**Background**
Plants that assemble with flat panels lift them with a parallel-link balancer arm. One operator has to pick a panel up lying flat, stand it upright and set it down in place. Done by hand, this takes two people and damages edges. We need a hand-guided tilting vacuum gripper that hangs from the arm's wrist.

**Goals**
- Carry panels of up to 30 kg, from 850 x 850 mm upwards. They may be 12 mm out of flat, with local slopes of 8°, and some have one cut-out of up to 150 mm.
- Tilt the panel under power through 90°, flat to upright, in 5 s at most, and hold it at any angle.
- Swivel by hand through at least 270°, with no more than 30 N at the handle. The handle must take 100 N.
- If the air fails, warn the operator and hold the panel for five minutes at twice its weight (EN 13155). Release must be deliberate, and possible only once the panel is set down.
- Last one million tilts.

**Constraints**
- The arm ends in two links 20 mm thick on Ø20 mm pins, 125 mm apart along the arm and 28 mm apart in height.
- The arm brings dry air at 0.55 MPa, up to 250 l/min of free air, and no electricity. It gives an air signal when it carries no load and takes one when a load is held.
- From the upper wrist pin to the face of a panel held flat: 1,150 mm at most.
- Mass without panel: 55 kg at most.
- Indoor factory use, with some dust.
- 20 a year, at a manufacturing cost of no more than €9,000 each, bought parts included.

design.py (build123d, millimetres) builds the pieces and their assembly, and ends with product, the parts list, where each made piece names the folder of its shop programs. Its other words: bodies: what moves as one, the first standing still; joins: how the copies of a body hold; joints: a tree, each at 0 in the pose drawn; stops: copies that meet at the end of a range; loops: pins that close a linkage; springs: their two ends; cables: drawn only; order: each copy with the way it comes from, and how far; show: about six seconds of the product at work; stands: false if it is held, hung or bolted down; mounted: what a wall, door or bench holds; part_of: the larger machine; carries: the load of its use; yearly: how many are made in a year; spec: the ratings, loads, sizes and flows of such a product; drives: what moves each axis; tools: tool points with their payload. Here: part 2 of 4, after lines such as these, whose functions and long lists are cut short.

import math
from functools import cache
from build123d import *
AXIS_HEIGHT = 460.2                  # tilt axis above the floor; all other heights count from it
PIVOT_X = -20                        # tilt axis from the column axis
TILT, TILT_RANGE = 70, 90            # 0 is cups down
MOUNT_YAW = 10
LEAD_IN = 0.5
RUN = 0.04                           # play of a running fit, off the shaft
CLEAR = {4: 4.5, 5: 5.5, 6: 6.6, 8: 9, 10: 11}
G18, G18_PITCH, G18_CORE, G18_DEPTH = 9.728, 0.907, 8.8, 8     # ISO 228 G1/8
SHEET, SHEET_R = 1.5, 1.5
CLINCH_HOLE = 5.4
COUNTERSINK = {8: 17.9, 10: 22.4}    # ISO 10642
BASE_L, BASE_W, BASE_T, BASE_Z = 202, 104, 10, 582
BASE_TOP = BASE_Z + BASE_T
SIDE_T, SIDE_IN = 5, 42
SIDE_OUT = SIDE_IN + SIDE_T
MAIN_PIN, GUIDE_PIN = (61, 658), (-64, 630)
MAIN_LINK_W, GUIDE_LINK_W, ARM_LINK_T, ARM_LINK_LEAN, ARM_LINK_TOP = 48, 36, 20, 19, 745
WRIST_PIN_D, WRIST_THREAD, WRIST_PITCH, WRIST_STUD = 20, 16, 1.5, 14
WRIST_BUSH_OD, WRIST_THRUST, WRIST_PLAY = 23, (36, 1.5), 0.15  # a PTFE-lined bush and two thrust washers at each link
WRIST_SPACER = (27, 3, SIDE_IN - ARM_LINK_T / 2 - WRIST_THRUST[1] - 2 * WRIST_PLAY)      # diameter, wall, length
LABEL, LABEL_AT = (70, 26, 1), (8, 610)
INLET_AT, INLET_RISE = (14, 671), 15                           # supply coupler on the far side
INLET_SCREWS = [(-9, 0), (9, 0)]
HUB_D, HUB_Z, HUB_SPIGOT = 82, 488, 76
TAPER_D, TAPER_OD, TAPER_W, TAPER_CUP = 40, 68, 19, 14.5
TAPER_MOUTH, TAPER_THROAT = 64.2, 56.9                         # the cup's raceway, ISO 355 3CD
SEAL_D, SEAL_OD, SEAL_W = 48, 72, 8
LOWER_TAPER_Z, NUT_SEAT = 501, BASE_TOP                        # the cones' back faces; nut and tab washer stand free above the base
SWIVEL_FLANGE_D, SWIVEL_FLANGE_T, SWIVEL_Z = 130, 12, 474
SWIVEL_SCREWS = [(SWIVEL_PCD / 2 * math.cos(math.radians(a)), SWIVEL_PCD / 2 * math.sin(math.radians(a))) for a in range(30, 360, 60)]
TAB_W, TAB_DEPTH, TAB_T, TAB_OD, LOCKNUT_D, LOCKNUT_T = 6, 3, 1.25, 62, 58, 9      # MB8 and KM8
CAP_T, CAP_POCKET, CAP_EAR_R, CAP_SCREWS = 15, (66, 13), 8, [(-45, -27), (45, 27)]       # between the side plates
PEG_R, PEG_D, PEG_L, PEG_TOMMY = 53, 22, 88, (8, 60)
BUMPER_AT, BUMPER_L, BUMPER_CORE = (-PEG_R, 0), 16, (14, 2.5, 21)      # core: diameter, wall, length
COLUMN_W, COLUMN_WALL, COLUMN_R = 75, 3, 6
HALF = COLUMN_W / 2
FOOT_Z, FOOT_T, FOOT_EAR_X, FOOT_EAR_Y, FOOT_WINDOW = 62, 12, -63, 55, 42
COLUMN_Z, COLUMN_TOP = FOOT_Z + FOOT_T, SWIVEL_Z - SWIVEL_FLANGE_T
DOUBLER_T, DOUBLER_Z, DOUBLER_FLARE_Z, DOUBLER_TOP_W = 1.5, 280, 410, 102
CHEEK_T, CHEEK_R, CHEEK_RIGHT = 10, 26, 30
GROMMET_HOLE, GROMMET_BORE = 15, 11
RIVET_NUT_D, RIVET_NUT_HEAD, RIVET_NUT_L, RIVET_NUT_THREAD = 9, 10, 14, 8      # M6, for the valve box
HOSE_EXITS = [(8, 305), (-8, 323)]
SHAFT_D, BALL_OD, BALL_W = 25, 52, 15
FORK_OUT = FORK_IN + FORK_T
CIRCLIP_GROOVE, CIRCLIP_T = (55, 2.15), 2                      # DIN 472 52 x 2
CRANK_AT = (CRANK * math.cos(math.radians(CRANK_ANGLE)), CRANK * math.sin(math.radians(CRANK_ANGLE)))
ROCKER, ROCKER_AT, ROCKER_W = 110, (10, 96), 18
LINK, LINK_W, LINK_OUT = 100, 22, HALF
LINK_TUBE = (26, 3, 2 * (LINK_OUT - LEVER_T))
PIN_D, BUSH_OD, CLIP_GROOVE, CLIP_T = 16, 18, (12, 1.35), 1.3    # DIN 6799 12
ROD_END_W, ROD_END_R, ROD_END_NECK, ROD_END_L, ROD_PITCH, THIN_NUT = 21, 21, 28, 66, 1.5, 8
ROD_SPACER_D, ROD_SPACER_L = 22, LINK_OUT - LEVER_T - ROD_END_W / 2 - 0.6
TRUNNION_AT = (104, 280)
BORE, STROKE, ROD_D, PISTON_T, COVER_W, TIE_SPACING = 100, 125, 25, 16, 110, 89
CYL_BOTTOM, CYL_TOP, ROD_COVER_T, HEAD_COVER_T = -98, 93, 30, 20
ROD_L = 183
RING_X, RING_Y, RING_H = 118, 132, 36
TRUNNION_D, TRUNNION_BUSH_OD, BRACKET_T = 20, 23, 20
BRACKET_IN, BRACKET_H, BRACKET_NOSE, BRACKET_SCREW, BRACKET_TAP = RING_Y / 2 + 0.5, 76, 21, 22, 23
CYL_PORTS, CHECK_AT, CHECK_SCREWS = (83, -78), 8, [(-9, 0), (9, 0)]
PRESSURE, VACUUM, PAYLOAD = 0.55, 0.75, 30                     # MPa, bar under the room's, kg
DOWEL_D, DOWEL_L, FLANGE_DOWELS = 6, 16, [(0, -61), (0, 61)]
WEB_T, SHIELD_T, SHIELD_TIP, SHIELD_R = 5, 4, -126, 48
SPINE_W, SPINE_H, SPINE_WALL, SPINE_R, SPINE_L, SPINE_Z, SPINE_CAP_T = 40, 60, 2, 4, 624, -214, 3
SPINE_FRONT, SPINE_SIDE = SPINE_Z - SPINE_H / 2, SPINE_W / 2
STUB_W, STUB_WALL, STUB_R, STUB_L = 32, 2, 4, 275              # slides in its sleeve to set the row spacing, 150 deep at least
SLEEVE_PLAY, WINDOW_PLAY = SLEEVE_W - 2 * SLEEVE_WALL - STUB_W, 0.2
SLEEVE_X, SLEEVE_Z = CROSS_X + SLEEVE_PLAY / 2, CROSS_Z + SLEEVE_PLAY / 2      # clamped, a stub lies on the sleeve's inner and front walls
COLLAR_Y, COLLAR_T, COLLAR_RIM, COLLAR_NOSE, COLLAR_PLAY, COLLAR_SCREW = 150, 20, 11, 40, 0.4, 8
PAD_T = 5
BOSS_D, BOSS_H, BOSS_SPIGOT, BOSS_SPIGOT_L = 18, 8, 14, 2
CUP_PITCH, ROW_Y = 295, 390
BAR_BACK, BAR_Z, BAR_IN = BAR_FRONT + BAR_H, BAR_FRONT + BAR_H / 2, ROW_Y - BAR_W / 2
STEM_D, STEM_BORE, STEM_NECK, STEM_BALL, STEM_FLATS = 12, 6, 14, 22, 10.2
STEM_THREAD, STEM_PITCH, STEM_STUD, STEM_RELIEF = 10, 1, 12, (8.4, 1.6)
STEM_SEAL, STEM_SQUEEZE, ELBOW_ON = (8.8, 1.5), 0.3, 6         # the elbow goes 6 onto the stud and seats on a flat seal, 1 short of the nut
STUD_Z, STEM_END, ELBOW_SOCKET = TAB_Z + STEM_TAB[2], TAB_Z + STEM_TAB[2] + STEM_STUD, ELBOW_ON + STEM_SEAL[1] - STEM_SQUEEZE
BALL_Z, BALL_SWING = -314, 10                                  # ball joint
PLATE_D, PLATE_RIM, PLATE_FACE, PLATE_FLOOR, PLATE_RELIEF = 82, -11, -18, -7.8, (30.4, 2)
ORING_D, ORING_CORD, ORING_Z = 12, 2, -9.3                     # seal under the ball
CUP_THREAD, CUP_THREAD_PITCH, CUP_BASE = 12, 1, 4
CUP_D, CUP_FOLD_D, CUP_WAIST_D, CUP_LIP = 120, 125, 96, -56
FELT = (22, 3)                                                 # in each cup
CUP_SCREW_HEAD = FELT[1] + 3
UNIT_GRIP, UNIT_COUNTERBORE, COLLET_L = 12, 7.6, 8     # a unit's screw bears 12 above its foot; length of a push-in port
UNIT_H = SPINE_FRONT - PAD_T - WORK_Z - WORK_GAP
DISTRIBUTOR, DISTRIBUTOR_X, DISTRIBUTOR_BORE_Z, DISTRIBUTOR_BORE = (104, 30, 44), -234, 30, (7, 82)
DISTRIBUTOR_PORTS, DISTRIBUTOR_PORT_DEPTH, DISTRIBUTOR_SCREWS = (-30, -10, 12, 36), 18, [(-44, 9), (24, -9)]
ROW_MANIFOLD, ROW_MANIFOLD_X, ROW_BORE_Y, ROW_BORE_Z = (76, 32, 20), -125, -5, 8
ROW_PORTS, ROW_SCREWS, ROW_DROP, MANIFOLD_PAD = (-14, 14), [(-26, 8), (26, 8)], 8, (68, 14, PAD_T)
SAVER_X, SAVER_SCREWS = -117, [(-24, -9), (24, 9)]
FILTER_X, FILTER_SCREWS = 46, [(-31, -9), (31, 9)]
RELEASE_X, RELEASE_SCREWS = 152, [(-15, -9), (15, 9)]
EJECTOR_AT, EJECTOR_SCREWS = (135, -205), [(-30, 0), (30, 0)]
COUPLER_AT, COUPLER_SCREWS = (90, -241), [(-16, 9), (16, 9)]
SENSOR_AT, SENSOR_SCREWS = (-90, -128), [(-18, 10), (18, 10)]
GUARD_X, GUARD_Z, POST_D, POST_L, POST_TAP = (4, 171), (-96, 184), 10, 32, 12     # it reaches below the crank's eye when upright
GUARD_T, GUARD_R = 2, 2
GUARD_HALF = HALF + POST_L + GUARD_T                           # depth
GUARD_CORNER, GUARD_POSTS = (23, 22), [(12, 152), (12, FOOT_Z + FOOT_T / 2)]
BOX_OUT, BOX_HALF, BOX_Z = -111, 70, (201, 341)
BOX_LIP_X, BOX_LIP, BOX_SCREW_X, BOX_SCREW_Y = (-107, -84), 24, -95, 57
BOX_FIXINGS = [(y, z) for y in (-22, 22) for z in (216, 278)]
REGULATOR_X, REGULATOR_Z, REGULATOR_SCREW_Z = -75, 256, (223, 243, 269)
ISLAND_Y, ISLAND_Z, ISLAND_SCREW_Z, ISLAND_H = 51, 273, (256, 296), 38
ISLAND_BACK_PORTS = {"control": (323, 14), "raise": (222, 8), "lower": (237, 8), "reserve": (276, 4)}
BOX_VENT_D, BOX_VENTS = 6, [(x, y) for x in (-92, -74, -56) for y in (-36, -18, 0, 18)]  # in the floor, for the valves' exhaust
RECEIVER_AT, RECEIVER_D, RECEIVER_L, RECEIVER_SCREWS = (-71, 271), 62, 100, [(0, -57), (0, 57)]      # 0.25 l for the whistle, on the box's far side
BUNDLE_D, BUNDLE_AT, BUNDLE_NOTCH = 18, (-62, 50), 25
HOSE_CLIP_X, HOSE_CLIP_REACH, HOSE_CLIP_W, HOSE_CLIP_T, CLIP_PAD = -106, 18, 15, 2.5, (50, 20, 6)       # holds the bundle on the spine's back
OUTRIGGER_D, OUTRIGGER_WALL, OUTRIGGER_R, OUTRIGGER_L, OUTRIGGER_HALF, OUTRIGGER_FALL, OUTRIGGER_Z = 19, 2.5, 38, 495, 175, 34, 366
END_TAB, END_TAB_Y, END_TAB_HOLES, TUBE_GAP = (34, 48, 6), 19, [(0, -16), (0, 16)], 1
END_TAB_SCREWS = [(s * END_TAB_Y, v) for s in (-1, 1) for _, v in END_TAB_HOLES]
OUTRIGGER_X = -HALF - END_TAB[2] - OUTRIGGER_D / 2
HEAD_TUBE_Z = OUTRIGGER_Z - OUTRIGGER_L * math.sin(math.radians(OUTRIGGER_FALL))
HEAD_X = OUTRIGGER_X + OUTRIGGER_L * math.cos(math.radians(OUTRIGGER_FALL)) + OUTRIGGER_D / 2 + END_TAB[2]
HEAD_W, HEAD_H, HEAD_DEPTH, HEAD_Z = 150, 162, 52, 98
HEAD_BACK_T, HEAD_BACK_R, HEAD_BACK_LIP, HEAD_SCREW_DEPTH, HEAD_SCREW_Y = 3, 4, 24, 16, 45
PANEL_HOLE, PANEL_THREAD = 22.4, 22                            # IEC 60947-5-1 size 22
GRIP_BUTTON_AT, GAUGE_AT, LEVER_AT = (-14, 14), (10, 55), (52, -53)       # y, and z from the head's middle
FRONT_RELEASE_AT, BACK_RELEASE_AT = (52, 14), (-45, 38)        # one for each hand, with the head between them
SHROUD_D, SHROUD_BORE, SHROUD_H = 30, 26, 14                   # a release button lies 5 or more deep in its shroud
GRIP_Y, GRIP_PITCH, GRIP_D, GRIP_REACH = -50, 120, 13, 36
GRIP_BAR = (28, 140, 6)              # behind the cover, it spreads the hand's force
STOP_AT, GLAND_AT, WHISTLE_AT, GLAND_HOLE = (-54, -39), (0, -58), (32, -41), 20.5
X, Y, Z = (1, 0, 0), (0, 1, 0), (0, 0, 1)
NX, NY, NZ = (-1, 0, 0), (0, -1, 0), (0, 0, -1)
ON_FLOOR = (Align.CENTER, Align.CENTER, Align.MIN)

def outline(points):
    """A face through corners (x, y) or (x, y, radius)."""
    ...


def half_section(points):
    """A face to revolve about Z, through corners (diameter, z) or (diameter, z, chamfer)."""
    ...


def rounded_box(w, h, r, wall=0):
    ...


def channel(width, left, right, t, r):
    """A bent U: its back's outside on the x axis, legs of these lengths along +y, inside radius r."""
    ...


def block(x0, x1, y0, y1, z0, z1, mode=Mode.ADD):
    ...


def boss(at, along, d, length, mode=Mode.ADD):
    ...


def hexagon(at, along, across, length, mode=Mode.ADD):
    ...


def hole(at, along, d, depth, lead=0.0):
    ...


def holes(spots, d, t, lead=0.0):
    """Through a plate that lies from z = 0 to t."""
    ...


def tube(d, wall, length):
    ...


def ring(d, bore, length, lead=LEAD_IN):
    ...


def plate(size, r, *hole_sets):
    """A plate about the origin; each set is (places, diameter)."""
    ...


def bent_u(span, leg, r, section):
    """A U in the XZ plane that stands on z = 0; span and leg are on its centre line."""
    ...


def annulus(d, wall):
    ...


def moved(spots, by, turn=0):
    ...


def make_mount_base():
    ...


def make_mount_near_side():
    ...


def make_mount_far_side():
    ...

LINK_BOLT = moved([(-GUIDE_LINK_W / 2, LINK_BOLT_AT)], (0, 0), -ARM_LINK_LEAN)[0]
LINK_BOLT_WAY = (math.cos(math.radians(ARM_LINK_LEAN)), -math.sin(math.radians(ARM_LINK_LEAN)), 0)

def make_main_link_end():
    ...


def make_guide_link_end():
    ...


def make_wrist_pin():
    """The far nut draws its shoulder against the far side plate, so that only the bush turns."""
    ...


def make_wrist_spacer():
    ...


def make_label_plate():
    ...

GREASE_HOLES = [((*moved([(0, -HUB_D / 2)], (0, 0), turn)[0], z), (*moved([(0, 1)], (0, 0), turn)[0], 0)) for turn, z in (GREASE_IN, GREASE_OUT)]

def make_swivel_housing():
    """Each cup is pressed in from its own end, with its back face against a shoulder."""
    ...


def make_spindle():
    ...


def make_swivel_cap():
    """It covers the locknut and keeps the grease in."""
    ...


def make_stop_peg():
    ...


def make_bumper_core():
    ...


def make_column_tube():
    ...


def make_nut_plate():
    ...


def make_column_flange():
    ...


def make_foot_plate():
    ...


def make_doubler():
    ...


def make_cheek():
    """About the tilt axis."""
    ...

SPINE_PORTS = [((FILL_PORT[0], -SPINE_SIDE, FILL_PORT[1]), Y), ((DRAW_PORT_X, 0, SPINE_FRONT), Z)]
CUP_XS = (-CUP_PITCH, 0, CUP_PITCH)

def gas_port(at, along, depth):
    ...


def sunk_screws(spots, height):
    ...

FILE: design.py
@cache
def make_distributor():
    (length, width, height), (bore, depth) = DISTRIBUTOR, DISTRIBUTOR_BORE
    with BuildPart() as part:
        Box(length, width, height, align=ON_FLOOR)
        gas_port((length / 2, 0, DISTRIBUTOR_BORE_Z), NX, G18_DEPTH + 3)
        hole((length / 2, 0, DISTRIBUTOR_BORE_Z), NX, bore, depth)
        for x in DISTRIBUTOR_PORTS:
            gas_port((x, 0, height), NZ, DISTRIBUTOR_PORT_DEPTH)
        sunk_screws(DISTRIBUTOR_SCREWS, height)
    return part.part


@cache
def make_row_manifold():
    length, width, height = ROW_MANIFOLD
    with BuildPart() as part:
        Box(length, width, height, align=ON_FLOOR)
        for s in (-1, 1):
            gas_port((s * length / 2, ROW_BORE_Y, ROW_BORE_Z), (-s, 0, 0), length / 2)
        for x in ROW_PORTS:
            gas_port((x, ROW_BORE_Y, height), NZ, height - ROW_BORE_Z)
        sunk_screws(ROW_SCREWS, height)
    return part.part


# ================================================================ sheet metal
BEND = SHEET + SHEET_R


@cache
def make_near_guard():
    """Half of the guard: as one U it is too deep for the brake, so the halves are welded along the end wall."""
    (x0, x1), (z0, z1), (nose, rise) = GUARD_X, GUARD_Z, GUARD_CORNER
    with BuildPart() as part:
        extrude(Pos(x1, 0, z0) * Rot(0, 0, 90) * channel(2 * GUARD_HALF, x1 - x0, x1 - x0, GUARD_T, GUARD_R), z1 - z0)
        side = [(x0, z1, 3), (x0, z0 + rise, 10), (x0 + nose, z0), (x1 + 1, z0), (x1 + 1, z1)]
        extrude(Plane.XZ * outline(side), GUARD_HALF + 1, mode=Mode.INTERSECT)
        for x, z in GUARD_POSTS:
            hole((x, -GUARD_HALF, z), Y, CLEAR[5], GUARD_T)
    return part.part


@cache
def make_far_guard():
    with BuildPart() as part:
        add(make_near_guard())
        mirror(about=Plane.XZ, mode=Mode.REPLACE)
    return part.part


@cache
def make_guard_floor():
    """Welded under both halves; its free edge stays clear of the fork when flat."""
    x0, x1, r = GUARD_X[0] + GUARD_CORNER[0], GUARD_X[1], GUARD_T + GUARD_R
    with BuildPart() as part:
        extrude(outline([(x0, -GUARD_HALF), (x1, -GUARD_HALF, r), (x1, GUARD_HALF, r), (x0, GUARD_HALF)]), GUARD_T)
    return part.part


BOX_IN = BOX_HALF - SHEET
BOX_BACK_HOLES = ([(y, z, CLEAR[6]) for y, z in BOX_FIXINGS] + [(y, z, GROMMET_HOLE) for y, z in HOSE_EXITS] + [(ISLAND_Y, z, CLINCH_HOLE) for z in ISLAND_SCREW_Z]
                  + [(ISLAND_Y, z, d + 5.5) for z, d in ISLAND_BACK_PORTS.values()])
RECEIVER_HOLES = moved(RECEIVER_SCREWS, RECEIVER_AT)
BOX_LEG = -HALF - BOX_OUT - SHEET - 0.5


@cache
def make_valve_box():
    """Back and sides, with four lips for the cover."""
    (z0, z1), (x0, x1) = (BOX_Z[0] + SHEET, BOX_Z[1] - SHEET), BOX_LIP_X
    with BuildPart() as part:
        extrude(Pos(-HALF, 0, z0 + BEND) * Rot(0, 0, 90) * channel(2 * BOX_HALF, BOX_LEG, BOX_LEG, SHEET, SHEET_R), z1 - z0 - 2 * BEND)
        for s in (-1, 1):
            extrude(Plane(((x0 + x1) / 2, s * BOX_HALF, (z0 + z1) / 2), x_dir=Z, z_dir=(s, 0, 0)) * channel(z1 - z0, BOX_LIP, BOX_LIP, SHEET, SHEET_R), (x1 - x0) / 2, both=True)
            hole((BOX_SCREW_X, s * BOX_SCREW_Y, z0), Z, CLINCH_HOLE, z1 - z0)
        for y, z, d in BOX_BACK_HOLES:
            hole((-HALF, y, z), NX, d, SHEET)
        for z in REGULATOR_SCREW_Z:
            hole((REGULATOR_X, -BOX_HALF, z), Y, CLEAR[4], SHEET)
        for x, z in RECEIVER_HOLES:
            hole((x, BOX_HALF, z), NY, CLINCH_HOLE, SHEET)
    return part.part


@cache
def make_box_cover():
    """Top, front and floor; the notch passes the bundle's connector."""
    (z0, z1), leg = BOX_Z, -HALF - BOX_OUT
    with BuildPart() as part:
        extrude(Plane((BOX_OUT, 0, (z0 + z1) / 2), x_dir=Z, z_dir=Y) * channel(z1 - z0, leg, leg, SHEET, SHEET_R), BOX_HALF, both=True)
        for s in (-1, 1):
            hole((BOX_SCREW_X, s * BOX_SCREW_Y, z0), Z, CLEAR[4], z1 - z0)
        for x, y in BOX_VENTS:
            hole((x, y, z0), Z, BOX_VENT_D, SHEET)
        hole((*BUNDLE_AT, z0), Z, BUNDLE_NOTCH, SHEET)
        block(BUNDLE_AT[0], -HALF, BUNDLE_AT[1] - BUNDLE_NOTCH / 2, BUNDLE_AT[1] + BUNDLE_NOTCH / 2, z0, z0 + SHEET, Mode.SUBTRACT)
    return part.part


@cache
def make_outrigger_tube():
    return bent_u(OUTRIGGER_L, OUTRIGGER_HALF - TUBE_GAP, OUTRIGGER_R, annulus(OUTRIGGER_D, OUTRIGGER_WALL))


@cache
def make_outrigger_tab():
    return plate(END_TAB, 4, (END_TAB_HOLES, CLEAR[6]))


HEAD_TAB_HOLES = moved(END_TAB_SCREWS, (0, HEAD_TUBE_Z - HEAD_Z))
HEAD_BACK_HOLES = [(*spot, CLEAR[6]) for spot in HEAD_TAB_HOLES] + [(*STOP_AT, PANEL_HOLE), (*BACK_RELEASE_AT, PANEL_HOLE), (*GLAND_AT, GLAND_HOLE), (*WHISTLE_AT, CLEAR[6])]
GRIP_HOLES = [(GRIP_Y, s * GRIP_PITCH / 2) for s in (-1, 1)]
HEAD_FACE_HOLES = [(*spot, PANEL_HOLE) for spot in (GRIP_BUTTON_AT, FRONT_RELEASE_AT, GAUGE_AT, LEVER_AT)] + [(*spot, CLEAR[6]) for spot in GRIP_HOLES]
HEAD_BACK_W, HEAD_BACK_H = HEAD_W - 2 * SHEET - 1, HEAD_H - 2 * SHEET


@cache
def make_head_back():
    """Its outside is z = 0; x lies across the head and y up."""
    with BuildPart() as part:
        extrude(Plane.YZ * channel(HEAD_BACK_H, HEAD_BACK_LIP, HEAD_BACK_LIP, HEAD_BACK_T, HEAD_BACK_R), HEAD_BACK_W / 2, both=True)
        for x, y, d in HEAD_BACK_HOLES:
            holes([(x, y)], d, HEAD_BACK_T)
        for s in (-1, 1):
            hole((s * HEAD_SCREW_Y, -HEAD_BACK_H / 2, HEAD_SCREW_DEPTH), Y, CLINCH_HOLE, HEAD_BACK_H)
    return part.part


@cache
def make_grip_bar():
    return plate(GRIP_BAR, 4, ([(0, y) for _, y in GRIP_HOLES], CLEAR[6]))


HEAD_GAP = SHEET + 0.25              # from a wall's end to the next wall's outside


@cache
def make_head_cover():
    """A folded tray; its rim is z = 0."""
    with BuildPart() as part:
        for across, along, x_dir, z_dir in ((HEAD_W, HEAD_H, X, Y), (HEAD_H, HEAD_W, Y, NX)):
            plane = Plane((0, 0, HEAD_DEPTH), x_dir=x_dir, z_dir=z_dir)
            extrude(plane * channel(across, HEAD_DEPTH, HEAD_DEPTH, SHEET, SHEET_R), along / 2 - BEND, both=True)
            for s in (-1, 1):
                wall = outline([(s * across / 2, BEND + 1), (s * across / 2, HEAD_DEPTH), (s * (across / 2 - SHEET), HEAD_DEPTH), (s * (across / 2 - SHEET), BEND + 1)])
                extrude(plane * wall, along / 2 - HEAD_GAP, both=True)
        for x, y, d in HEAD_FACE_HOLES:
            hole((x, y, HEAD_DEPTH), NZ, d, SHEET)
        for s in (-1, 1):
            hole((s * HEAD_SCREW_Y, -HEAD_H / 2, HEAD_SCREW_DEPTH), Y, CLEAR[4], HEAD_H)
    return part.part


# ================================================================ standard parts
CAP_HEAD = {4: (7, 3), 5: (8.5, 4), 6: (10, 5), 8: (13, 6)}                    # diameter, key
BUTTON_HEAD = {4: (7.6, 2.2, 2.5), 5: (9.5, 2.75, 3), 6: (10.5, 3.3, 4)}       # diameter, height, key
HEX = {6: (10, 4, 5.2), 8: (13, 5.3, 6.8), 10: (16, 6.4, 8.4), 16: (24, 10, 14.8)}   # across flats, head, nut


def shank(d, length):
    return [(0, -length), (d, -length, 0.1 * d if d < 6 else 0.6)]


@cache
def cap_screw(d, length):
    head, key = CAP_HEAD[d]
    with BuildPart() as part:
        revolve(half_section([*shank(d, length), (d, 0), (head, 0), (head, d, d / 10), (0, d)]), Axis.Z)
        hexagon((0, 0, d), NZ, key, 0.55 * d, Mode.SUBTRACT)
    return part.part


@cache
def button_screw(d, length):
    head, height, key = BUTTON_HEAD[d]
    with BuildPart() as part:
        revolve(half_section([*shank(d, length), (d, 0), (head, 0), (head, 0.15 * height), (0.88 * head, 0.45 * height), (0.5 * head, height), (0, height)]), Axis.Z)
        hexagon((0, 0, height), NZ, key, 0.55 * height, Mode.SUBTRACT)
    return part.part


@cache
def sunk_screw(d, length):
    head = COUNTERSINK[d]
    with BuildPart() as part:
        revolve(half_section([*shank(d, length), (d, (d - head) / 2), (head, 0), (0, 0)]), Axis.Z)
        hexagon((0, 0, 0), NZ, round(0.6 * d), 0.44 * d, Mode.SUBTRACT)
    return part.part


@cache
def set_screw(d, length):
    with BuildPart() as part:
        revolve(half_section([*shank(d, length), (d, 0), (0, 0)]), Axis.Z)
        hexagon((0, 0, 0), NZ, d / 2, 0.4 * d, Mode.SUBTRACT)
    return part.part


def chamfered_hexagon(across, height):
    hexagon((0, 0, 0), Z, across, height)
    corner = across / math.cos(math.radians(30)) + 0.1
    rise = (corner - across) * 0.4
    revolve(half_section([(0, 0), (across - 0.1, 0), (corner, rise), (corner, height - rise), (across - 0.1, height), (0, height)]), Axis.Z, mode=Mode.INTERSECT)


@cache
def hex_bolt(d, length):
    with BuildPart() as part:
        chamfered_hexagon(*HEX[d][:2])
        revolve(half_section([*shank(d, length), (d, 0), (0, 0)]), Axis.Z)
    return part.part


@cache
def nut(d, thin=False):
    across, height = HEX[d][0], d / 2 if thin else HEX[d][2]
    with BuildPart() as part:
        chamfered_hexagon(across, height)
        holes([(0, 0)], d, height)
    return part.part


@cache
def washer(bore, d, t):
    return tube(d, (d - bore) / 2, t)


@cache
def make_dowel():
    with BuildPart() as part:
        revolve(half_section([(0, 0), (DOWEL_D, 0, 0.6), (DOWEL_D, DOWEL_L, 0.6), (0, DOWEL_L)]), Axis.Z)
    return part.part


@cache
def make_clinch_nut():
    with BuildPart() as part:
        revolve(half_section([(4, -0.9), (CLINCH_HOLE, -0.9), (CLINCH_HOLE, 0), (7.9, 0), (7.9, 2), (4, 2)]), Axis.Z)
    return part.part


@cache
def make_e_clip():
    with BuildPart() as part:
        add(washer(CLIP_GROOVE[0], 23, CLIP_T))
        extrude(outline([(0, -5.3), (5, -5.3), (12, -7.5), (12, 7.5), (5, 5.3), (0, 5.3)]), CLIP_T, mode=Mode.SUBTRACT)
    return part.part


@cache
def make_circlip():
    with BuildPart() as part:
        add(washer(BALL_OD - 5, CIRCLIP_GROOVE[0], CIRCLIP_T))
        block(0, BALL_OD, -4, 4, 0, CIRCLIP_T, Mode.SUBTRACT)
        for s in (-1, 1):
            boss((BALL_OD / 2 - 3, s * 7, 0), Z, 6, CIRCLIP_T)
            hole((BALL_OD / 2 - 3, s * 7, 0), Z, 2.5, CIRCLIP_T)
    return part.part


@cache
def make_taper_cone():
    """Cone, rollers and cage; its back face is z = 0."""
    with BuildPart() as part:
        revolve(half_section([(TAPER_D, 0, 1), (54.7, 0), (54.7, 2), (63.5, 2), (TAPER_MOUTH - 0.1, TAPER_W - TAPER_CUP), (TAPER_THROAT + 0.4, TAPER_W - 1),
                              (47, TAPER_W - 1), (47, TAPER_W), (TAPER_D, TAPER_W, LEAD_IN)]), Axis.Z)
    return part.part


@cache
def make_taper_cup():
    with BuildPart() as part:
        revolve(half_section([(TAPER_MOUTH, TAPER_W - TAPER_CUP), (TAPER_OD, TAPER_W - TAPER_CUP, LEAD_IN), (TAPER_OD, TAPER_W, 1), (TAPER_THROAT, TAPER_W)]), Axis.Z)
    return part.part


@cache
def make_ball_inner():
    return ring(33.6, SHAFT_D, BALL_W, 0.3)


@cache
def make_ball_outer():
    return ring(BALL_OD, 34.2, BALL_W, 0.3)


@cache
def make_lip_seal():
    with BuildPart() as part:
        revolve(half_section([(SEAL_D + 2, 0), (SEAL_OD, 0), (SEAL_OD, SEAL_W, LEAD_IN), (SEAL_OD - 3, SEAL_W), (SEAL_OD - 3, 2), (SEAL_D + 5, 2), (SEAL_D + 5, SEAL_W - 1), (SEAL_D + 2, SEAL_W - 1), (SEAL_D - 0.4, SEAL_W - 2.5)]), Axis.Z)
    return part.part


@cache
def make_tab_washer():
    with BuildPart() as part:
        add(washer(TAPER_D + 0.2, TAB_OD, TAB_T))
        boss((TAPER_D / 2 - TAB_DEPTH + TAB_W / 2 + 0.2, 0, 0), Z, TAB_W - 0.3, TAB_T)
        block(LOCKNUT_D / 2 - 2, LOCKNUT_D / 2 - 0.75, -2.5, 2.5, 0, 5)
    return part.part


@cache
def make_locknut():
    with BuildPart() as part:
        add(ring(LOCKNUT_D, TAPER_D, LOCKNUT_T))
        with PolarLocations(LOCKNUT_D / 2, 4):
            Box(5, 6, LOCKNUT_T, align=ON_FLOOR, mode=Mode.SUBTRACT)
    return part.part


@cache
def make_oring():
    with BuildPart() as part:
        Torus((ORING_D + ORING_CORD) / 2, ORING_CORD / 2)
    return part.part


@cache
def grommet(hole_d, bore, wall):
    with BuildPart() as part:
        revolve(half_section([(bore, 2), (hole_d + 4, 2, 1), (hole_d + 4, 0), (hole_d, 0), (hole_d, -wall), (hole_d + 1.6, -wall), (hole_d - 1, -wall - 2), (bore, -wall - 2)]), Axis.Z)
    return part.part


@cache
def make_rivet_nut():
    """Its flush head is z = 0."""
    with BuildPart() as part:
        revolve(half_section([(7, 0), (7, RIVET_NUT_THREAD - RIVET_NUT_L), (6, RIVET_NUT_THREAD - RIVET_NUT_L), (6, -RIVET_NUT_L), (RIVET_NUT_D, -RIVET_NUT_L, LEAD_IN),
                              (RIVET_NUT_D, (RIVET_NUT_D - RIVET_NUT_HEAD) / 2), (RIVET_NUT_HEAD, 0)]), Axis.Z)
    return part.part


@cache
def make_hose_clip():
    """It lies on z = 0 about its screw; the hose runs along y."""
    r = BUNDLE_D / 2 + HOSE_CLIP_T
    with BuildPart() as part:
        block(-HOSE_CLIP_W / 2, HOSE_CLIP_REACH, -HOSE_CLIP_W / 2, HOSE_CLIP_W / 2, 0, HOSE_CLIP_T)
        boss((HOSE_CLIP_REACH, -HOSE_CLIP_W / 2, r), Y, 2 * r - 0.2, HOSE_CLIP_W)
        hole((HOSE_CLIP_REACH, -HOSE_CLIP_W / 2, r), Y, BUNDLE_D, HOSE_CLIP_W)
        holes([(0, 0)], CLEAR[5], HOSE_CLIP_T)
    return part.part


@cache
def make_rod_end():
    """About its eye, which lies along y; the stud points to +z."""
    with BuildPart() as part:
        boss((0, -7.5, 0), Y, 2 * ROD_END_R, 15)
        boss((0, -ROD_END_W / 2, 0), Y, ROD_SPACER_D, ROD_END_W)
        boss((0, 0, PIN_D / 2 + 4), Z, 16, ROD_END_L - PIN_D / 2 - 4)
        hole((0, -ROD_END_W / 2, 0), Y, PIN_D, ROD_END_W)
    return part.part


@cache
def make_cup():
    """A bellows cup with a steel insert in its base; about the ball's centre."""
    top, floor, bore = PLATE_RIM + 1, PLATE_FACE - CUP_BASE, CUP_THREAD / 2 + 0.2
    rim, fold, waist, lip = PLATE_D / 2, CUP_FOLD_D / 2, CUP_WAIST_D / 2, CUP_D / 2
    section = [(bore, PLATE_FACE), (rim + 0.2, PLATE_FACE), (rim + 0.2, top), (rim + 5, top, 3), (fold + 4, -26, 6), (waist - 2, -40, 4), (lip, CUP_LIP + 6, 3), (lip, CUP_LIP),
               (lip - 3, CUP_LIP), (waist - 9, -41, 6), (fold - 4, -26, 1.5), (rim + 6, floor + 4, 2), (rim, floor, 2), (bore, floor)]
    with BuildPart() as part:
        revolve(Plane.XZ * outline(section), Axis.Z)
    return part.part


@cache
def make_hollow_screw():
    with BuildPart() as part:
        hexagon((0, 0, 0), Z, 30, CUP_SCREW_HEAD)
        boss((0, 0, 0), NZ, CUP_THREAD, CUP_BASE + 7)
        hole((0, 0, 3), Z, FELT[0] - 0.4, FELT[1])
        hole((0, 0, 3), NZ, 7, CUP_BASE + 10)
    return part.part


# ================================================================ cylinder
TIE_RODS = [(a * TIE_SPACING / 2, b * TIE_SPACING / 2) for a in (-1, 1) for b in (-1, 1)]


@cache
def make_cylinder_barrel():
    """About its trunnion; the rod leaves toward -z."""
    with BuildPart() as part:
        for z, t in ((CYL_BOTTOM, ROD_COVER_T), (CYL_TOP - HEAD_COVER_T, HEAD_COVER_T)):
            extrude(Pos(0, 0, z) * rounded_box(COVER_W, COVER_W, 8), t)
        boss((0, 0, CYL_BOTTOM), Z, BORE + 6, CYL_TOP - CYL_BOTTOM)
        extrude(Pos(0, 0, -RING_H / 2) * rounded_box(RING_X, RING_Y, 16), RING_H)
        boss((0, -BRACKET_IN - BRACKET_T, 0), Y, TRUNNION_D - RUN, 2 * (BRACKET_IN + BRACKET_T))
        for x, y in TIE_RODS:
            boss((x, y, CYL_BOTTOM), Z, 10, CYL_TOP - CYL_BOTTOM + 9)
            hexagon((x, y, CYL_TOP), Z, 14, 7)
        hole((0, 0, CYL_BOTTOM + ROD_COVER_T), Z, BORE, STROKE + PISTON_T)
        hole((0, 0, CYL_BOTTOM), Z, ROD_D, ROD_COVER_T)
        for z, way in zip(CYL_PORTS, (NZ, Z)):
            hole((COVER_W / 2, 0, z), NX, G18, G18_DEPTH)
            hole((COVER_W / 2, 0, z), NX, 8, 20)
            hole((COVER_W / 2 - 16, 0, z), way, 6, 12)
        for y, z in CHECK_SCREWS:
            hole((RING_X / 2, y, CHECK_AT + z), NX, 4, 6.5)
    return part.part


@cache
def make_piston_rod():
    """Its end face is z = 0."""
    with BuildPart() as part:
        revolve(half_section([(16, 0), (ROD_D - RUN, 0, 1), (ROD_D - RUN, ROD_L - PISTON_T), (BORE - 0.1, ROD_L - PISTON_T, 1), (BORE - 0.1, ROD_L, 1), (0, ROD_L), (0, 34), (16, 34)]), Axis.Z)
    return part.part


# ================================================================ valves and fittings; ports are name: (root, way, tube)
def collets(ports):
    for root, way, d in ports.values():
        boss(root, way, d + 5, COLLET_L)
        hole(Vector(root) + Vector(way) * 2, way, d, COLLET_L - 2)


def valve_body(length, width, height):
    extrude(rounded_box(length, width, 2), height)


def fitting(tube_d, thread, elbow):
    """A push-in fitting on z = 0, with its stud below."""
    with BuildPart() as part:
        hexagon((0, 0, 0), Z, 14, 5)
        boss((0, 0, 0), NZ, thread, 6)
        if elbow:
            boss((0, 0, 5), Z, 13, 15)
            boss((0, 0, ELBOW_H), X, tube_d + 4.5, ELBOW_L)
            hole((0, 0, ELBOW_H), X, tube_d, ELBOW_L)
        else:
            boss((0, 0, 5), Z, tube_d + 5, STRAIGHT_L - 5)
            hole((0, 0, 6), Z, tube_d, STRAIGHT_L - 6)
        hole((0, 0, -6), Z, min(6, tube_d), ELBOW_H + 6)
    return part.part


ELBOW_H, ELBOW_L, STRAIGHT_L, COCK_L = 13, 20, 18, 30
ELBOW_PORT = ((ELBOW_L - COLLET_L, 0, ELBOW_H), X)
STRAIGHT_PORT = ((0, 0, STRAIGHT_L - COLLET_L), Z)
COCK_PORT = ((0, 0, COCK_L - COLLET_L), Z)
STEM_ELBOW_PORT = ((ELBOW_L - COLLET_L, 0, 11.5), X)


@cache
def elbow(tube_d):
    return fitting(tube_d, G18, True)


@cache
def straight(tube_d):
    return fitting(tube_d, G18, False)


def cock_handle(plane):
    """A wing handle that stands open, along the plane's x."""
    boss(plane.origin, plane.z_dir, 9, 3)
    extrude(plane.offset(3) * rounded_box(16, 5, 2), 5)


@cache
def make_cup_cock():
    """It shuts off a cup that is not used"""
    with BuildPart() as part:
        hexagon((0, 0, 0), Z, 14, 5)
        extrude(Pos(0, 0, 5) * rounded_box(14, 14, 2), COCK_L - COLLET_L - 5)
        boss((0, 0, 0), NZ, G18, 6)
        collets({"tube": (*COCK_PORT, 8)})
        cock_handle(Plane((7, 0, 13), x_dir=Z, z_dir=X))
        hole((0, 0, -6), Z, 6, COCK_L + 6)
    return part.part


@cache
def make_elbow_cock():
    with BuildPart() as part:
        add(elbow(8))
        cock_handle(Plane.XY.offset(20))
    return part.part


@cache
def make_stem_elbow():
    root, way = STEM_ELBOW_PORT
    with BuildPart() as part:
        hexagon((0, 0, 0), Z, 17, 5)
        boss((0, 0, 5), Z, 16, 13)
        boss((0, 0, root[2]), way, 12.5, ELBOW_L)
        hole((0, 0, root[2]), way, STEM_BORE, ELBOW_L)
        hole((ELBOW_L, 0, root[2]), NX, 8, COLLET_L + 4)
        hole((0, 0, 0), Z, STEM_THREAD, ELBOW_SOCKET)
        hole((0, 0, 0), Z, STEM_BORE, root[2] + 4)
    return part.part


THROTTLE_PORTS = {"tube": ((5, 0, 17), X, 8)}


@cache
def make_throttle():
    with BuildPart() as part:
        hexagon((0, 0, 0), Z, 14, 7)
        boss((0, 0, 0), NZ, G18, 6)
        boss((0, 0, 7), Z, 17, 17)
        boss((0, 0, 24), Z, 9, 4)
        collets(THROTTLE_PORTS)
    return part.part


CHECK_PORTS = {"head": ((0, 16, 13), Y, 8), "rod": ((0, -16, 13), NY, 8), "raise": ((15, -8, 13), X, 8), "lower": ((15, 8, 13), X, 8)}


@cache
def make_pilot_check_valve():
    with BuildPart() as part:
        valve_body(30, 32, 24)
        collets(CHECK_PORTS)
        sunk_screws(CHECK_SCREWS, 24)
    return part.part


INLET_PORTS = {"supply": ((18, -9, 22), X, 10), "signal": ((18, 9, 22), X, 10), "host supply": ((-18, -9, 22), NX, 10), "host signal": ((-18, 9, 22), NX, 10)}


@cache
def make_supply_coupler():
    with BuildPart() as part:
        valve_body(36, 36, 31)
        collets(INLET_PORTS)
        sunk_screws(INLET_SCREWS, 31)
    return part.part


REGULATOR_PORTS = {"in": ((7, -13, 36), Z, 10), "out": ((-13, -4, 36), Z, 8)}
REGULATOR_SCREWS = [(0, z - REGULATOR_Z) for z in REGULATOR_SCREW_Z]


@cache
def make_regulator():
    """Filter regulator with shut-off; y is up, with the bowl below and the knob above."""
    with BuildPart() as part:
        valve_body(42, 42, 36)
        block(-8, 8, -39, -21, 0, 8)
        boss((0, -21, 23), NY, 25, 28)
        boss((0, 21, 21), Y, 26, 26)
        collets(REGULATOR_PORTS)
        for x, y in REGULATOR_SCREWS:
            hole((x, y, 0), Z, 4, 8)
    return part.part


ISLAND_SIDE_Z = {"supply": REGULATOR_Z + REGULATOR_PORTS["out"][0][1], "signal": HOSE_EXITS[1][1]}
ISLAND_PORTS = {**{name: ((0, z - ISLAND_Z, 0), NZ, d) for name, (z, d) in ISLAND_BACK_PORTS.items()},
                "supply": ((13, ISLAND_SIDE_Z["supply"] - ISLAND_Z, 23), X, 8), "signal": ((13, ISLAND_SIDE_Z["signal"] - ISLAND_Z, 31), X, 10),
                "bundle": ((ISLAND_Y - BUNDLE_AT[1], -68, -HALF - SHEET - BUNDLE_AT[0]), NY, BUNDLE_D)}
ISLAND_SCREWS = [(0, z - ISLAND_Z) for z in ISLAND_SCREW_Z]
VALVES = ("Tilt valve", "Grip valve", "Set-down valve", "Load valve", "Alarm valve", "Interlock valve")
VALVE_PITCH, VALVE_SCREWS = 20, [(-8, -4), (8, 4)]
VALVE_PLACES = [(0, (k - (len(VALVES) - 1) / 2) * VALVE_PITCH) for k in range(len(VALVES))]


@cache
def make_sub_base():
    with BuildPart() as part:
        extrude(rounded_box(26, 124, 2), ISLAND_H)
        boss(ISLAND_PORTS["bundle"][0], Y, BUNDLE_D + 5, 9)
        collets(ISLAND_PORTS)
        sunk_screws(ISLAND_SCREWS, ISLAND_H)
        for spot in VALVE_PLACES:
            for x, y in moved(VALVE_SCREWS, spot):
                hole((x, y, ISLAND_H), NZ, 4, 7)
    return part.part


@cache
def make_island_valve():
    with BuildPart() as part:
        valve_body(26, VALVE_PITCH - 2, 22)
        boss((0, 0, 22), Z, 8, 3)
        sunk_screws(VALVE_SCREWS, 22)
    return part.part


RECEIVER_AXIS = RECEIVER_D / 2 + 3
RECEIVER_PORTS = {"in": ((1 - RECEIVER_D / 2, ISLAND_BACK_PORTS["reserve"][0] - RECEIVER_AT[1], RECEIVER_AXIS), NX, 4)}


@cache
def make_air_receiver():
    """It lies along y on its foot."""
    with BuildPart() as part:
        valve_body(28, 126, UNIT_GRIP)
        boss((0, -RECEIVER_L / 2, RECEIVER_AXIS), Y, RECEIVER_D, RECEIVER_L)
        collets(RECEIVER_PORTS)
        holes(RECEIVER_SCREWS, CLEAR[4], UNIT_GRIP)
    return part.part


BUTTON_PORTS = {"in": ((-5, -13, -27), NY, 4), "out": ((5, -13, -27), NY, 4)}
LEVER_PORTS = {name: ((-15, y, -27), NX, 4) for name, y in (("raise", -10), ("lower", 0), ("in", 10))}
STOP_PORTS = {"in": ((-15, -8, -25), NX, 4), "lever": ((-15, -8, -12), NX, 4), "grip": ((-15, 8, -22), NX, 4), "release": ((-15, 8, -12), NX, 4)}
GAUGE_PORTS = {"in": ((1, 0, -21), NX, 4)}
GLAND_CORES = {name: ((5 * math.cos(a), 5 * math.sin(a), -11 + COLLET_L), NZ, 4) for k, name in enumerate(("in", "grip", "gauge", "release", "raise", "lower"))
               for a in [math.radians(60 * k)]}
GLAND_PORTS = {"sheath": ((0, 0, 8), Z, 14), "alarm": ((0, 15, 2), Z, 4)}
WHISTLE_PORTS = {"in": ((0, 56, 36), Y, 4)}
LEVER_REACH, LEVER_HANDLE = 46, 42


def panel_valve(ports, side, depth):
    """It bears on the panel's inside, z = 0; its neck passes through to a ring nut."""
    extrude(Pos(0, 0, -depth) * rounded_box(side, side, 2), depth)
    boss((0, 0, 0), Z, PANEL_THREAD, 8)
    collets(ports)


@cache
def make_button_valve():
    with BuildPart() as part:
        panel_valve(BUTTON_PORTS, 26, 34)
        boss((0, 0, 8), Z, 18, 2)
    return part.part


@cache
def make_lever_valve():
    with BuildPart() as part:
        panel_valve(LEVER_PORTS, 30, 34)
        boss((0, 0, 8), Z, 8, LEVER_REACH + 4)
    return part.part


@cache
def make_lever_handle():
    with BuildPart() as part:
        revolve(half_section([(8, 0), (12, 0), (14, LEVER_HANDLE, 2), (0, LEVER_HANDLE), (0, 12), (8, 12)]), Axis.Z)
    return part.part


@cache
def make_stop_valve():
    with BuildPart() as part:
        panel_valve(STOP_PORTS, 30, 32)
        boss((0, 0, 8), Z, 8, 14)
    return part.part


@cache
def make_stop_knob():
    with BuildPart() as part:
        revolve(half_section([(8, 0), (20, 0), (20, 3), (34, 3, 1), (34, 11), (24, 15), (0, 16), (0, 9), (8, 9)]), Axis.Z)
    return part.part


@cache
def make_panel_nut():
    with BuildPart() as part:
        add(ring(29, PANEL_THREAD, 5))
        with PolarLocations(29 / 2, 6):
            Cylinder(1, 5, align=ON_FLOOR, mode=Mode.SUBTRACT)
    return part.part


@cache
def make_button_shroud():
    """It takes the place of the ring nut."""
    with BuildPart() as part:
        revolve(half_section([(PANEL_THREAD, 0, LEAD_IN), (SHROUD_D, 0, LEAD_IN), (SHROUD_D, SHROUD_H, LEAD_IN), (SHROUD_BORE, SHROUD_H, LEAD_IN), (SHROUD_BORE, 5), (PANEL_THREAD, 5)]), Axis.Z)
    return part.part


@cache
def make_gauge():
    """It bears on the panel's outside, z = 0."""
    with BuildPart() as part:
        revolve(half_section([(0, -26), (14, -26), (14, -9), (PANEL_THREAD, -9), (PANEL_THREAD, 0), (42, 0), (42, 11, 1), (37, 11), (37, 9), (0, 9)]), Axis.Z)
        hole((-8, 0, -21), X, 4, 6)
    return part.part


@cache
def make_multi_connector():
    """It bears on the panel's outside, z = 0."""
    with BuildPart() as part:
        hexagon((0, 0, 0), Z, 24, 8)
        block(-4, 4, 0, 19, 0, 2)
        boss((0, 0, 0), NZ, 20, 11)
        collets(GLAND_PORTS)
        for root, way, d in GLAND_CORES.values():
            hole(Vector(root) + Vector(way) * 2, way, d, COLLET_L - 2)
    return part.part


@cache
def make_connector_nut():
    with BuildPart() as part:
        hexagon((0, 0, 0), Z, 24, 5)
        holes([(0, 0)], 20, 5)
    return part.part

@cache
def make_whistle():
    with BuildPart() as part:
        boss((0, 0, 0), Z, 11, 36)
        boss((0, -7, 36), Y, 15, 63)
        boss((0, 0, 0), NZ, 6, 10)
        hole((0, -7, 36), Y, 10, 30)
        collets(WHISTLE_PORTS)
    return part.part


@cache
def make_loop_grip():
    with BuildPart() as part:
        add(bent_u(GRIP_PITCH, GRIP_REACH, 22, annulus(GRIP_D, 0)))
        for s in (-1, 1):
            hole((s * GRIP_PITCH / 2, 0, 0), Z, 6, 13)
    return part.part


EJECTOR_PORTS = {"vacuum": ((45, 0, BOSS_H + ELBOW_H - PAD_T), X, 8), "air": ((12, -17, 14), NY, 6), "saver": ((-12, 0, 26), Z, 4)}
SILENCER_AT = (34, -17, 13)
COUPLER_PORTS = {"bundle": ((-22, 0, 15), NX, BUNDLE_D), "air": ((22, -8, 14), X, 6), "release": ((14, -7, 30), Z, 4), "signal": ((2, -7, 30), Z, 4), "gauge": ((-10, -7, 30), Z, 4),
                 "saver air": ((6, 7, 30), Z, 4), "switch air": ((-6, 7, 30), Z, 4)}
RELEASE_PORTS = {"in": ((22, 0, 16), X, 8), "out": ((-22, -7, 50), NX, 8), "pilot": ((0, 14, 44), Y, 4)}
FILTER_PORTS = {"in": ((37, -7, 50), X, 8), "out": ((37, 10, 38), X, 8)}
SAVER_PORTS = {"in": ((-31, 0, DISTRIBUTOR_BORE_Z), NX, 8), "out": ((31, 8, 18), X, 4), "air": ((31, 8, 30), X, 4)}
SENSOR_PORTS = {"in": ((-32, -8, 12), NX, 4), "signal": ((32, -10, 17), X, 4), "gauge": ((32, 4, 17), X, 4), "air": ((22, -8, 22), Z, 4)}


def vacuum_unit(size, ports, screws, drum=None):
    with BuildPart() as part:
        valve_body(*size)
        if drum:
            boss((0, 0, size[2]), Z, *drum)
        collets(ports)
        sunk_screws(screws, size[2])
    return part.part


@cache
def make_ejector():
    with BuildPart() as part:
        add(vacuum_unit((90, 34, 26), EJECTOR_PORTS, EJECTOR_SCREWS))
        hole(SILENCER_AT, Y, G18, 7)
    return part.part


@cache
def make_silencer():
    with BuildPart() as part:
        revolve(half_section([(0, -6), (G18, -6), (G18, 0), (18, 0, 1), (18, 36, 2), (0, 36)]), Axis.Z)
    return part.part


@cache
def make_frame_coupler():
    return vacuum_unit((44, 30, 30), COUPLER_PORTS, COUPLER_SCREWS)


@cache
def make_release_valve():
    return vacuum_unit((44, 28, UNIT_H - 8), RELEASE_PORTS, RELEASE_SCREWS, (16, 8))


@cache
def make_vacuum_filter():
    return vacuum_unit((74, 36, UNIT_H - 4), FILTER_PORTS, FILTER_SCREWS, (32, 4))


@cache
def make_saver_switch():
    return vacuum_unit((62, 32, UNIT_H - 6), SAVER_PORTS, SAVER_SCREWS, (22, 6))


@cache
def make_grip_switch():
    return vacuum_unit((64, 32, 22), SENSOR_PORTS, SENSOR_SCREWS, (18, 5))


# ================================================================ places
def place(origin, z=Z, x=X):
    if abs(Vector(z).dot(Vector(x))) > 0.5:
        x = Y
    return Plane(origin, x_dir=x, z_dir=z).location


def upright(side, inner, t, x=0, z=0, turn=0):
    """For a plate drawn in x and z, whose inner face lies at y = side * inner."""
    return place((x, side * inner + (t if side > 0 else 0), z), NY) * Rot(0, 0, turn)


def outward(side, y, x=0, z=0):
    """z points away from the middle plane."""
    return place((x, side * y, z), (0, side, 0))


def spot(where, point=(0, 0, 0)):
    return [round(v, 3) for v in (where * Pos(*point)).position]


def way(where, direction=Z):
    return [round(v, 5) for v in (where * Pos(*direction)).position - where.position]


def heading(a, b):
    return math.degrees(math.atan2(b[1] - a[1], b[0] - a[0]))


SIDES, ROWS = (-1, 1), ("near row", "far row")
COLUMN = Pos(0, 0, AXIS_HEIGHT)
MOUNT = COLUMN * Rot(0, 0, MOUNT_YAW)
FRAME = COLUMN * Pos(PIVOT_X, 0, 0) * Rot(0, TILT, 0)


def linkage(tilt):
    """The crank's pin, the rockers' angle and the rod's pin at this tilt."""
    crank = moved([CRANK_AT], (PIVOT_X, 0), -tilt)[0]
    span = math.dist(ROCKER_AT, crank)
    turn = heading(ROCKER_AT, crank) + math.degrees(math.acos((ROCKER ** 2 + span ** 2 - LINK ** 2) / (2 * ROCKER * span)))
    return crank, turn, moved([(ROCKER, 0)], ROCKER_AT, turn)[0]


def torque(tilt):
    """N m that the cylinder gives the frame at this tilt, after friction."""
    short, long = (math.dist(linkage(tilt + step)[2], TRUNNION_AT) for step in (-0.1, 0.1))
    return EFFICIENCY * PUSH * (long - short) / math.radians(0.2) / 1000


CRANK_PIN, ROCKER_TURN, ROD_PIN = linkage(TILT)
CYLINDER = COLUMN * Pos(TRUNNION_AT[0], 0, TRUNNION_AT[1]) * Rot(0, 90 - heading(ROD_PIN, TRUNNION_AT), 0)
ROD_REACH = math.dist(ROD_PIN, TRUNNION_AT)
ROD_EYE = CYLINDER * Pos(0, 0, -ROD_REACH)
ROD_OUT = ROD_REACH - (ROD_END_NECK + THIN_NUT + ROD_L - CYL_TOP + HEAD_COVER_T)
PINS = [ROCKER_AT, ROD_PIN, CRANK_PIN]
LINK_TURN = heading(CRANK_PIN, ROD_PIN)
PUSH, EFFICIENCY = PRESSURE * math.pi / 4 * BORE ** 2, 0.9      # N; the linkage gives it a lever of 47 mm flat, 85 half way and 62 upright
TORQUES = [torque(tilt) for tilt in range(TILT_RANGE + 1)]
DOWN_STOP_Z = CRANK_AT[1] + LINK_TUBE[0] / 2

INLET = MOUNT * place((INLET_AT[0], SIDE_OUT, INLET_AT[1]), Y) * Rot(0, 0, -INLET_RISE)
THROTTLES = [CYLINDER * place((COVER_W / 2, 0, z), X, (0, 0, -s)) for z, s in zip(CYL_PORTS, (1, -1))]
CHECK = CYLINDER * place((RING_X / 2, 0, CHECK_AT), X, Y)
REGULATOR = COLUMN * place((REGULATOR_X, -BOX_IN, REGULATOR_Z), Y, NX)
ISLAND = COLUMN * place((-HALF - SHEET, ISLAND_Y, ISLAND_Z), NX, NY)
ISLAND_VALVES = [ISLAND * Pos(x, y, ISLAND_H) for x, y in VALVE_PLACES]
RECEIVER = COLUMN * place((RECEIVER_AT[0], BOX_HALF, RECEIVER_AT[1]), Y, NX)
OUTRIGGER = COLUMN * Pos(OUTRIGGER_X, 0, OUTRIGGER_Z) * Rot(0, OUTRIGGER_FALL, 0) * Pos(OUTRIGGER_L / 2, 0, 0)
COLUMN_TAB = COLUMN * place((-HALF, 0, OUTRIGGER_Z), NX, NY)
HEAD_TAB = COLUMN * place((HEAD_X, 0, HEAD_TUBE_Z), NX, NY)
HEAD = COLUMN * place((HEAD_X, 0, HEAD_Z), X, Y)
PANEL = HEAD * Pos(0, 0, HEAD_DEPTH - SHEET)
TURNED_BACK = Rot(0, 180, 0)
BUTTON_PLACES = [PANEL * Pos(*GRIP_BUTTON_AT), PANEL * Pos(*FRONT_RELEASE_AT) * Rot(0, 0, -90), HEAD * Pos(*BACK_RELEASE_AT, HEAD_BACK_T) * Rot(0, 0, 90) * TURNED_BACK]
LEVER, GAUGE = PANEL * Pos(*LEVER_AT), PANEL * Pos(*GAUGE_AT, SHEET)
STOP = HEAD * Pos(*STOP_AT, HEAD_BACK_T) * Rot(0, 0, 90) * TURNED_BACK
GLAND, WHISTLE = HEAD * Pos(*GLAND_AT) * TURNED_BACK, HEAD * Pos(*WHISTLE_AT) * TURNED_BACK

STRIP = FRAME * place((0, 0, SPINE_FRONT), NZ)
SIDE_PAD = FRAME * upright(-1, SPINE_SIDE, PAD_T)
DISTRIBUTOR_PLACE, SAVER, FILTER, RELEASE = (STRIP * Pos(x, 0, PAD_T) for x in (DISTRIBUTOR_X, SAVER_X, FILTER_X, RELEASE_X))
EJECTOR, COUPLER = (SIDE_PAD * Pos(*at, PAD_T) for at in (EJECTOR_AT, COUPLER_AT))
SENSOR = FRAME * upright(-1, FORK_OUT, SHIELD_T) * Pos(*SENSOR_AT, SHIELD_T)
HOSE_CLIP = FRAME * Pos(HOSE_CLIP_X, 0, SPINE_Z + SPINE_H / 2 + CLIP_PAD[2])
BOSSES = [FRAME * place(at, tuple(-v for v in along), NX) for at, along in SPINE_PORTS]
TANK_ELBOWS = [where * Pos(0, 0, BOSS_H) for where in BOSSES]
FEED_ELBOWS = [DISTRIBUTOR_PLACE * Pos(x, 0, DISTRIBUTOR[2]) * Rot(0, 0, turn) for x, turn in zip(DISTRIBUTOR_PORTS[:3], (90, -90, 90))]    # switch, far row, near row
FEED_INLET = DISTRIBUTOR_PLACE * Pos(DISTRIBUTOR_PORTS[3], 0, DISTRIBUTOR[2]) * Rot(0, 0, 60)
FEED_END = DISTRIBUTOR_PLACE * place((DISTRIBUTOR[0] / 2, 0, DISTRIBUTOR_BORE_Z), X)

CORNERS = [(end, side) for side in SIDES for end in SIDES]
SLEEVES = [FRAME * place((end * SLEEVE_X, 0, SLEEVE_Z), (0, -end, 0), (end, 0, 0)) for end in SIDES]
COLLARS = [SLEEVES[end > 0] * Pos(0, 0, -end * side * COLLAR_Y) for end, side in CORNERS]      # each collar's middle
STUB_FACE = (STUB_W - SLEEVE_PLAY) / 2                         # from the sleeve's axis to the faces that the screws press
CUPS = [(x, side) for side in SIDES for x in CUP_XS]
STEMS = [FRAME * Pos(x, side * ROW_Y, 0) for x, side in CUPS]
BALLS = [where * Pos(0, 0, BALL_Z) for where in STEMS]
STEM_ELBOWS = [where * Pos(0, 0, STEM_END - ELBOW_ON) * Rot(0, 0, -side * (45 if x < 0 else 135)) for where, (x, side) in zip(STEMS, CUPS)]
ROW_MANIFOLDS = [FRAME * place((ROW_MANIFOLD_X, side * (BAR_IN - PAD_T), BAR_Z - ROW_DROP), (0, -side, 0), (side, 0, 0)) for side in SIDES]
ROW_ENDS = [[where * place((end * side * ROW_MANIFOLD[0] / 2, ROW_BORE_Y, ROW_BORE_Z), (end * side, 0, 0)) for end in SIDES] for where, side in zip(ROW_MANIFOLDS, SIDES)]
ROW_INLETS = [where * Pos(side * ROW_PORTS[0], ROW_BORE_Y, ROW_MANIFOLD[2]) for where, side in zip(ROW_MANIFOLDS, SIDES)]
ROW_MIDDLES = [where * Pos(side * ROW_PORTS[1], ROW_BORE_Y, ROW_MANIFOLD[2]) * Rot(0, 0, 90 - side * 90) for where, side in zip(ROW_MANIFOLDS, SIDES)]
FRAME_UNITS = [(DISTRIBUTOR_PLACE, DISTRIBUTOR_SCREWS), (SAVER, SAVER_SCREWS), (FILTER, FILTER_SCREWS), (RELEASE, RELEASE_SCREWS), (EJECTOR, EJECTOR_SCREWS), (COUPLER, COUPLER_SCREWS)]
TAPERS = [Pos(0, 0, AXIS_HEIGHT + LOWER_TAPER_Z), Pos(0, 0, AXIS_HEIGHT + NUT_SEAT) * Rot(180, 0, 0)]
GREASE_PLUGS = [MOUNT * place(at, -Vector(along), Z) for at, along in GREASE_HOLES]
PIVOTS = [FRAME * place((0, 0, 0), (0, side, 0), (-side, 0, 0)) for side in SIDES]


def unit_screws(*units):
    return [where * Pos(x, y, UNIT_GRIP) * cap_screw(4, 16) for where, spots in units for x, y in spots]


if __name__ == "__main__":
    assembly = Compound(children=[
        MOUNT * Pos(0, 0, BASE_Z) * make_mount_base(),  # Mount base-1
        MOUNT * upright(-1, SIDE_IN, SIDE_T) * make_mount_near_side(),  # Mount near side-1
        MOUNT * upright(1, SIDE_IN, SIDE_T) * make_mount_far_side(),  # Mount far side-1
        MOUNT * make_swivel_housing(),  # Swivel housing-1
        MOUNT * upright(-1, -ARM_LINK_T / 2, ARM_LINK_T, *MAIN_PIN) * make_main_link_end(),  # Main link end-1
        MOUNT * upright(-1, -ARM_LINK_T / 2, ARM_LINK_T, *GUIDE_PIN) * make_guide_link_end(),  # Guide link end-1
        MOUNT * upright(-1, -ARM_LINK_T / 2, ARM_LINK_T, *GUIDE_PIN) * place((*LINK_BOLT, ARM_LINK_T / 2), -Vector(LINK_BOLT_WAY), Z) * hex_bolt(10, 12),  # Link bolt-1
        *[MOUNT * outward(1, 0, *pin) * make_wrist_pin() for pin in (MAIN_PIN, GUIDE_PIN)],  # Wrist pin
        *[MOUNT * outward(1, -ARM_LINK_T / 2, *pin) * washer(WRIST_PIN_D, WRIST_BUSH_OD, ARM_LINK_T) for pin in (MAIN_PIN, GUIDE_PIN)],  # Wrist bush
        *[MOUNT * outward(s, ARM_LINK_T / 2, *pin) * washer(WRIST_PIN_D + 0.2, *WRIST_THRUST) for pin in (MAIN_PIN, GUIDE_PIN) for s in SIDES],  # Wrist thrust washer
        *[MOUNT * outward(s, SIDE_IN - WRIST_PLAY - WRIST_SPACER[2], *pin) * make_wrist_spacer() for pin in (MAIN_PIN, GUIDE_PIN) for s in SIDES],  # Wrist spacer
        *[MOUNT * outward(s, SIDE_OUT, *pin) * washer(17, 30, 3) for pin in (MAIN_PIN, GUIDE_PIN) for s in SIDES],  # Wrist washer
        *[MOUNT * outward(s, SIDE_OUT + 3, *pin) * nut(16, True) for pin in (MAIN_PIN, GUIDE_PIN) for s in SIDES],  # Wrist nut
        MOUNT * upright(-1, SIDE_OUT, LABEL[2], *LABEL_AT) * make_label_plate(),  # Label plate-1
        INLET * make_supply_coupler(),  # Supply coupler-1
        *unit_screws((INLET, INLET_SCREWS)),  # Coupler screw
        MOUNT * Pos(0, 0, HUB_Z) * make_lip_seal(),  # Lip seal-1
        *[where * make_taper_cup() for where in TAPERS],  # Taper bearing cup
        *[where * make_taper_cone() for where in TAPERS],  # Taper bearing cone
        MOUNT * Pos(0, 0, BASE_TOP) * make_swivel_cap(),  # Swivel cap-1
        *[MOUNT * Pos(x, y, BASE_TOP + CAP_T) * cap_screw(5, 25) for x, y in CAP_SCREWS],  # Cap screw
        GREASE_PLUGS[0] * set_screw(6, 6),  # Fill plug-1
        GREASE_PLUGS[1] * set_screw(6, 6),  # Grease plug-1
        MOUNT * Pos(*BUMPER_AT, BASE_Z - BUMPER_CORE[2]) * make_bumper_core(),  # Bumper core-1
        MOUNT * Pos(*BUMPER_AT, BASE_Z - BUMPER_CORE[2]) * washer(BUMPER_CORE[0] - 0.5, PEG_D, BUMPER_L),  # Swivel bumper-1
        MOUNT * place((*BUMPER_AT, BASE_Z - BUMPER_CORE[2]), NZ) * cap_screw(8, 30),  # Bumper screw-1
        COLUMN * make_spindle(),  # Spindle-1
        *[COLUMN * Pos(x, y, SWIVEL_Z + SWIVEL_FLANGE_T) * sunk_screw(10, 25) for x, y in SWIVEL_SCREWS],  # Spindle screw
        COLUMN * Pos(PEG_R, 0, SWIVEL_Z + SWIVEL_FLANGE_T) * make_stop_peg(),  # Stop peg-1
        COLUMN * Pos(0, 0, NUT_SEAT) * make_tab_washer(),  # Tab washer-1
        COLUMN * Pos(0, 0, NUT_SEAT + TAB_T) * make_locknut(),  # Locknut-1
        COLUMN * make_column_tube(),  # Column tube-1
        COLUMN * place((COLUMN_WALL - HALF, 0, OUTRIGGER_Z), X, Y) * make_nut_plate(),  # Nut plate-1
        *[COLUMN * place((-HALF, y, z), NX) * make_rivet_nut() for y, z in BOX_FIXINGS],  # Rivet nut
        COLUMN * Pos(0, 0, COLUMN_TOP) * make_column_flange(),  # Column flange-1
        COLUMN * Pos(0, 0, FOOT_Z) * make_foot_plate(),  # Foot plate-1
        *[COLUMN * upright(s, HALF, DOUBLER_T) * make_doubler() for s in SIDES],  # Doubler
        *[COLUMN * upright(s, HALF - CHEEK_T, CHEEK_T, PIVOT_X) * make_cheek() for s in SIDES],  # Cheek
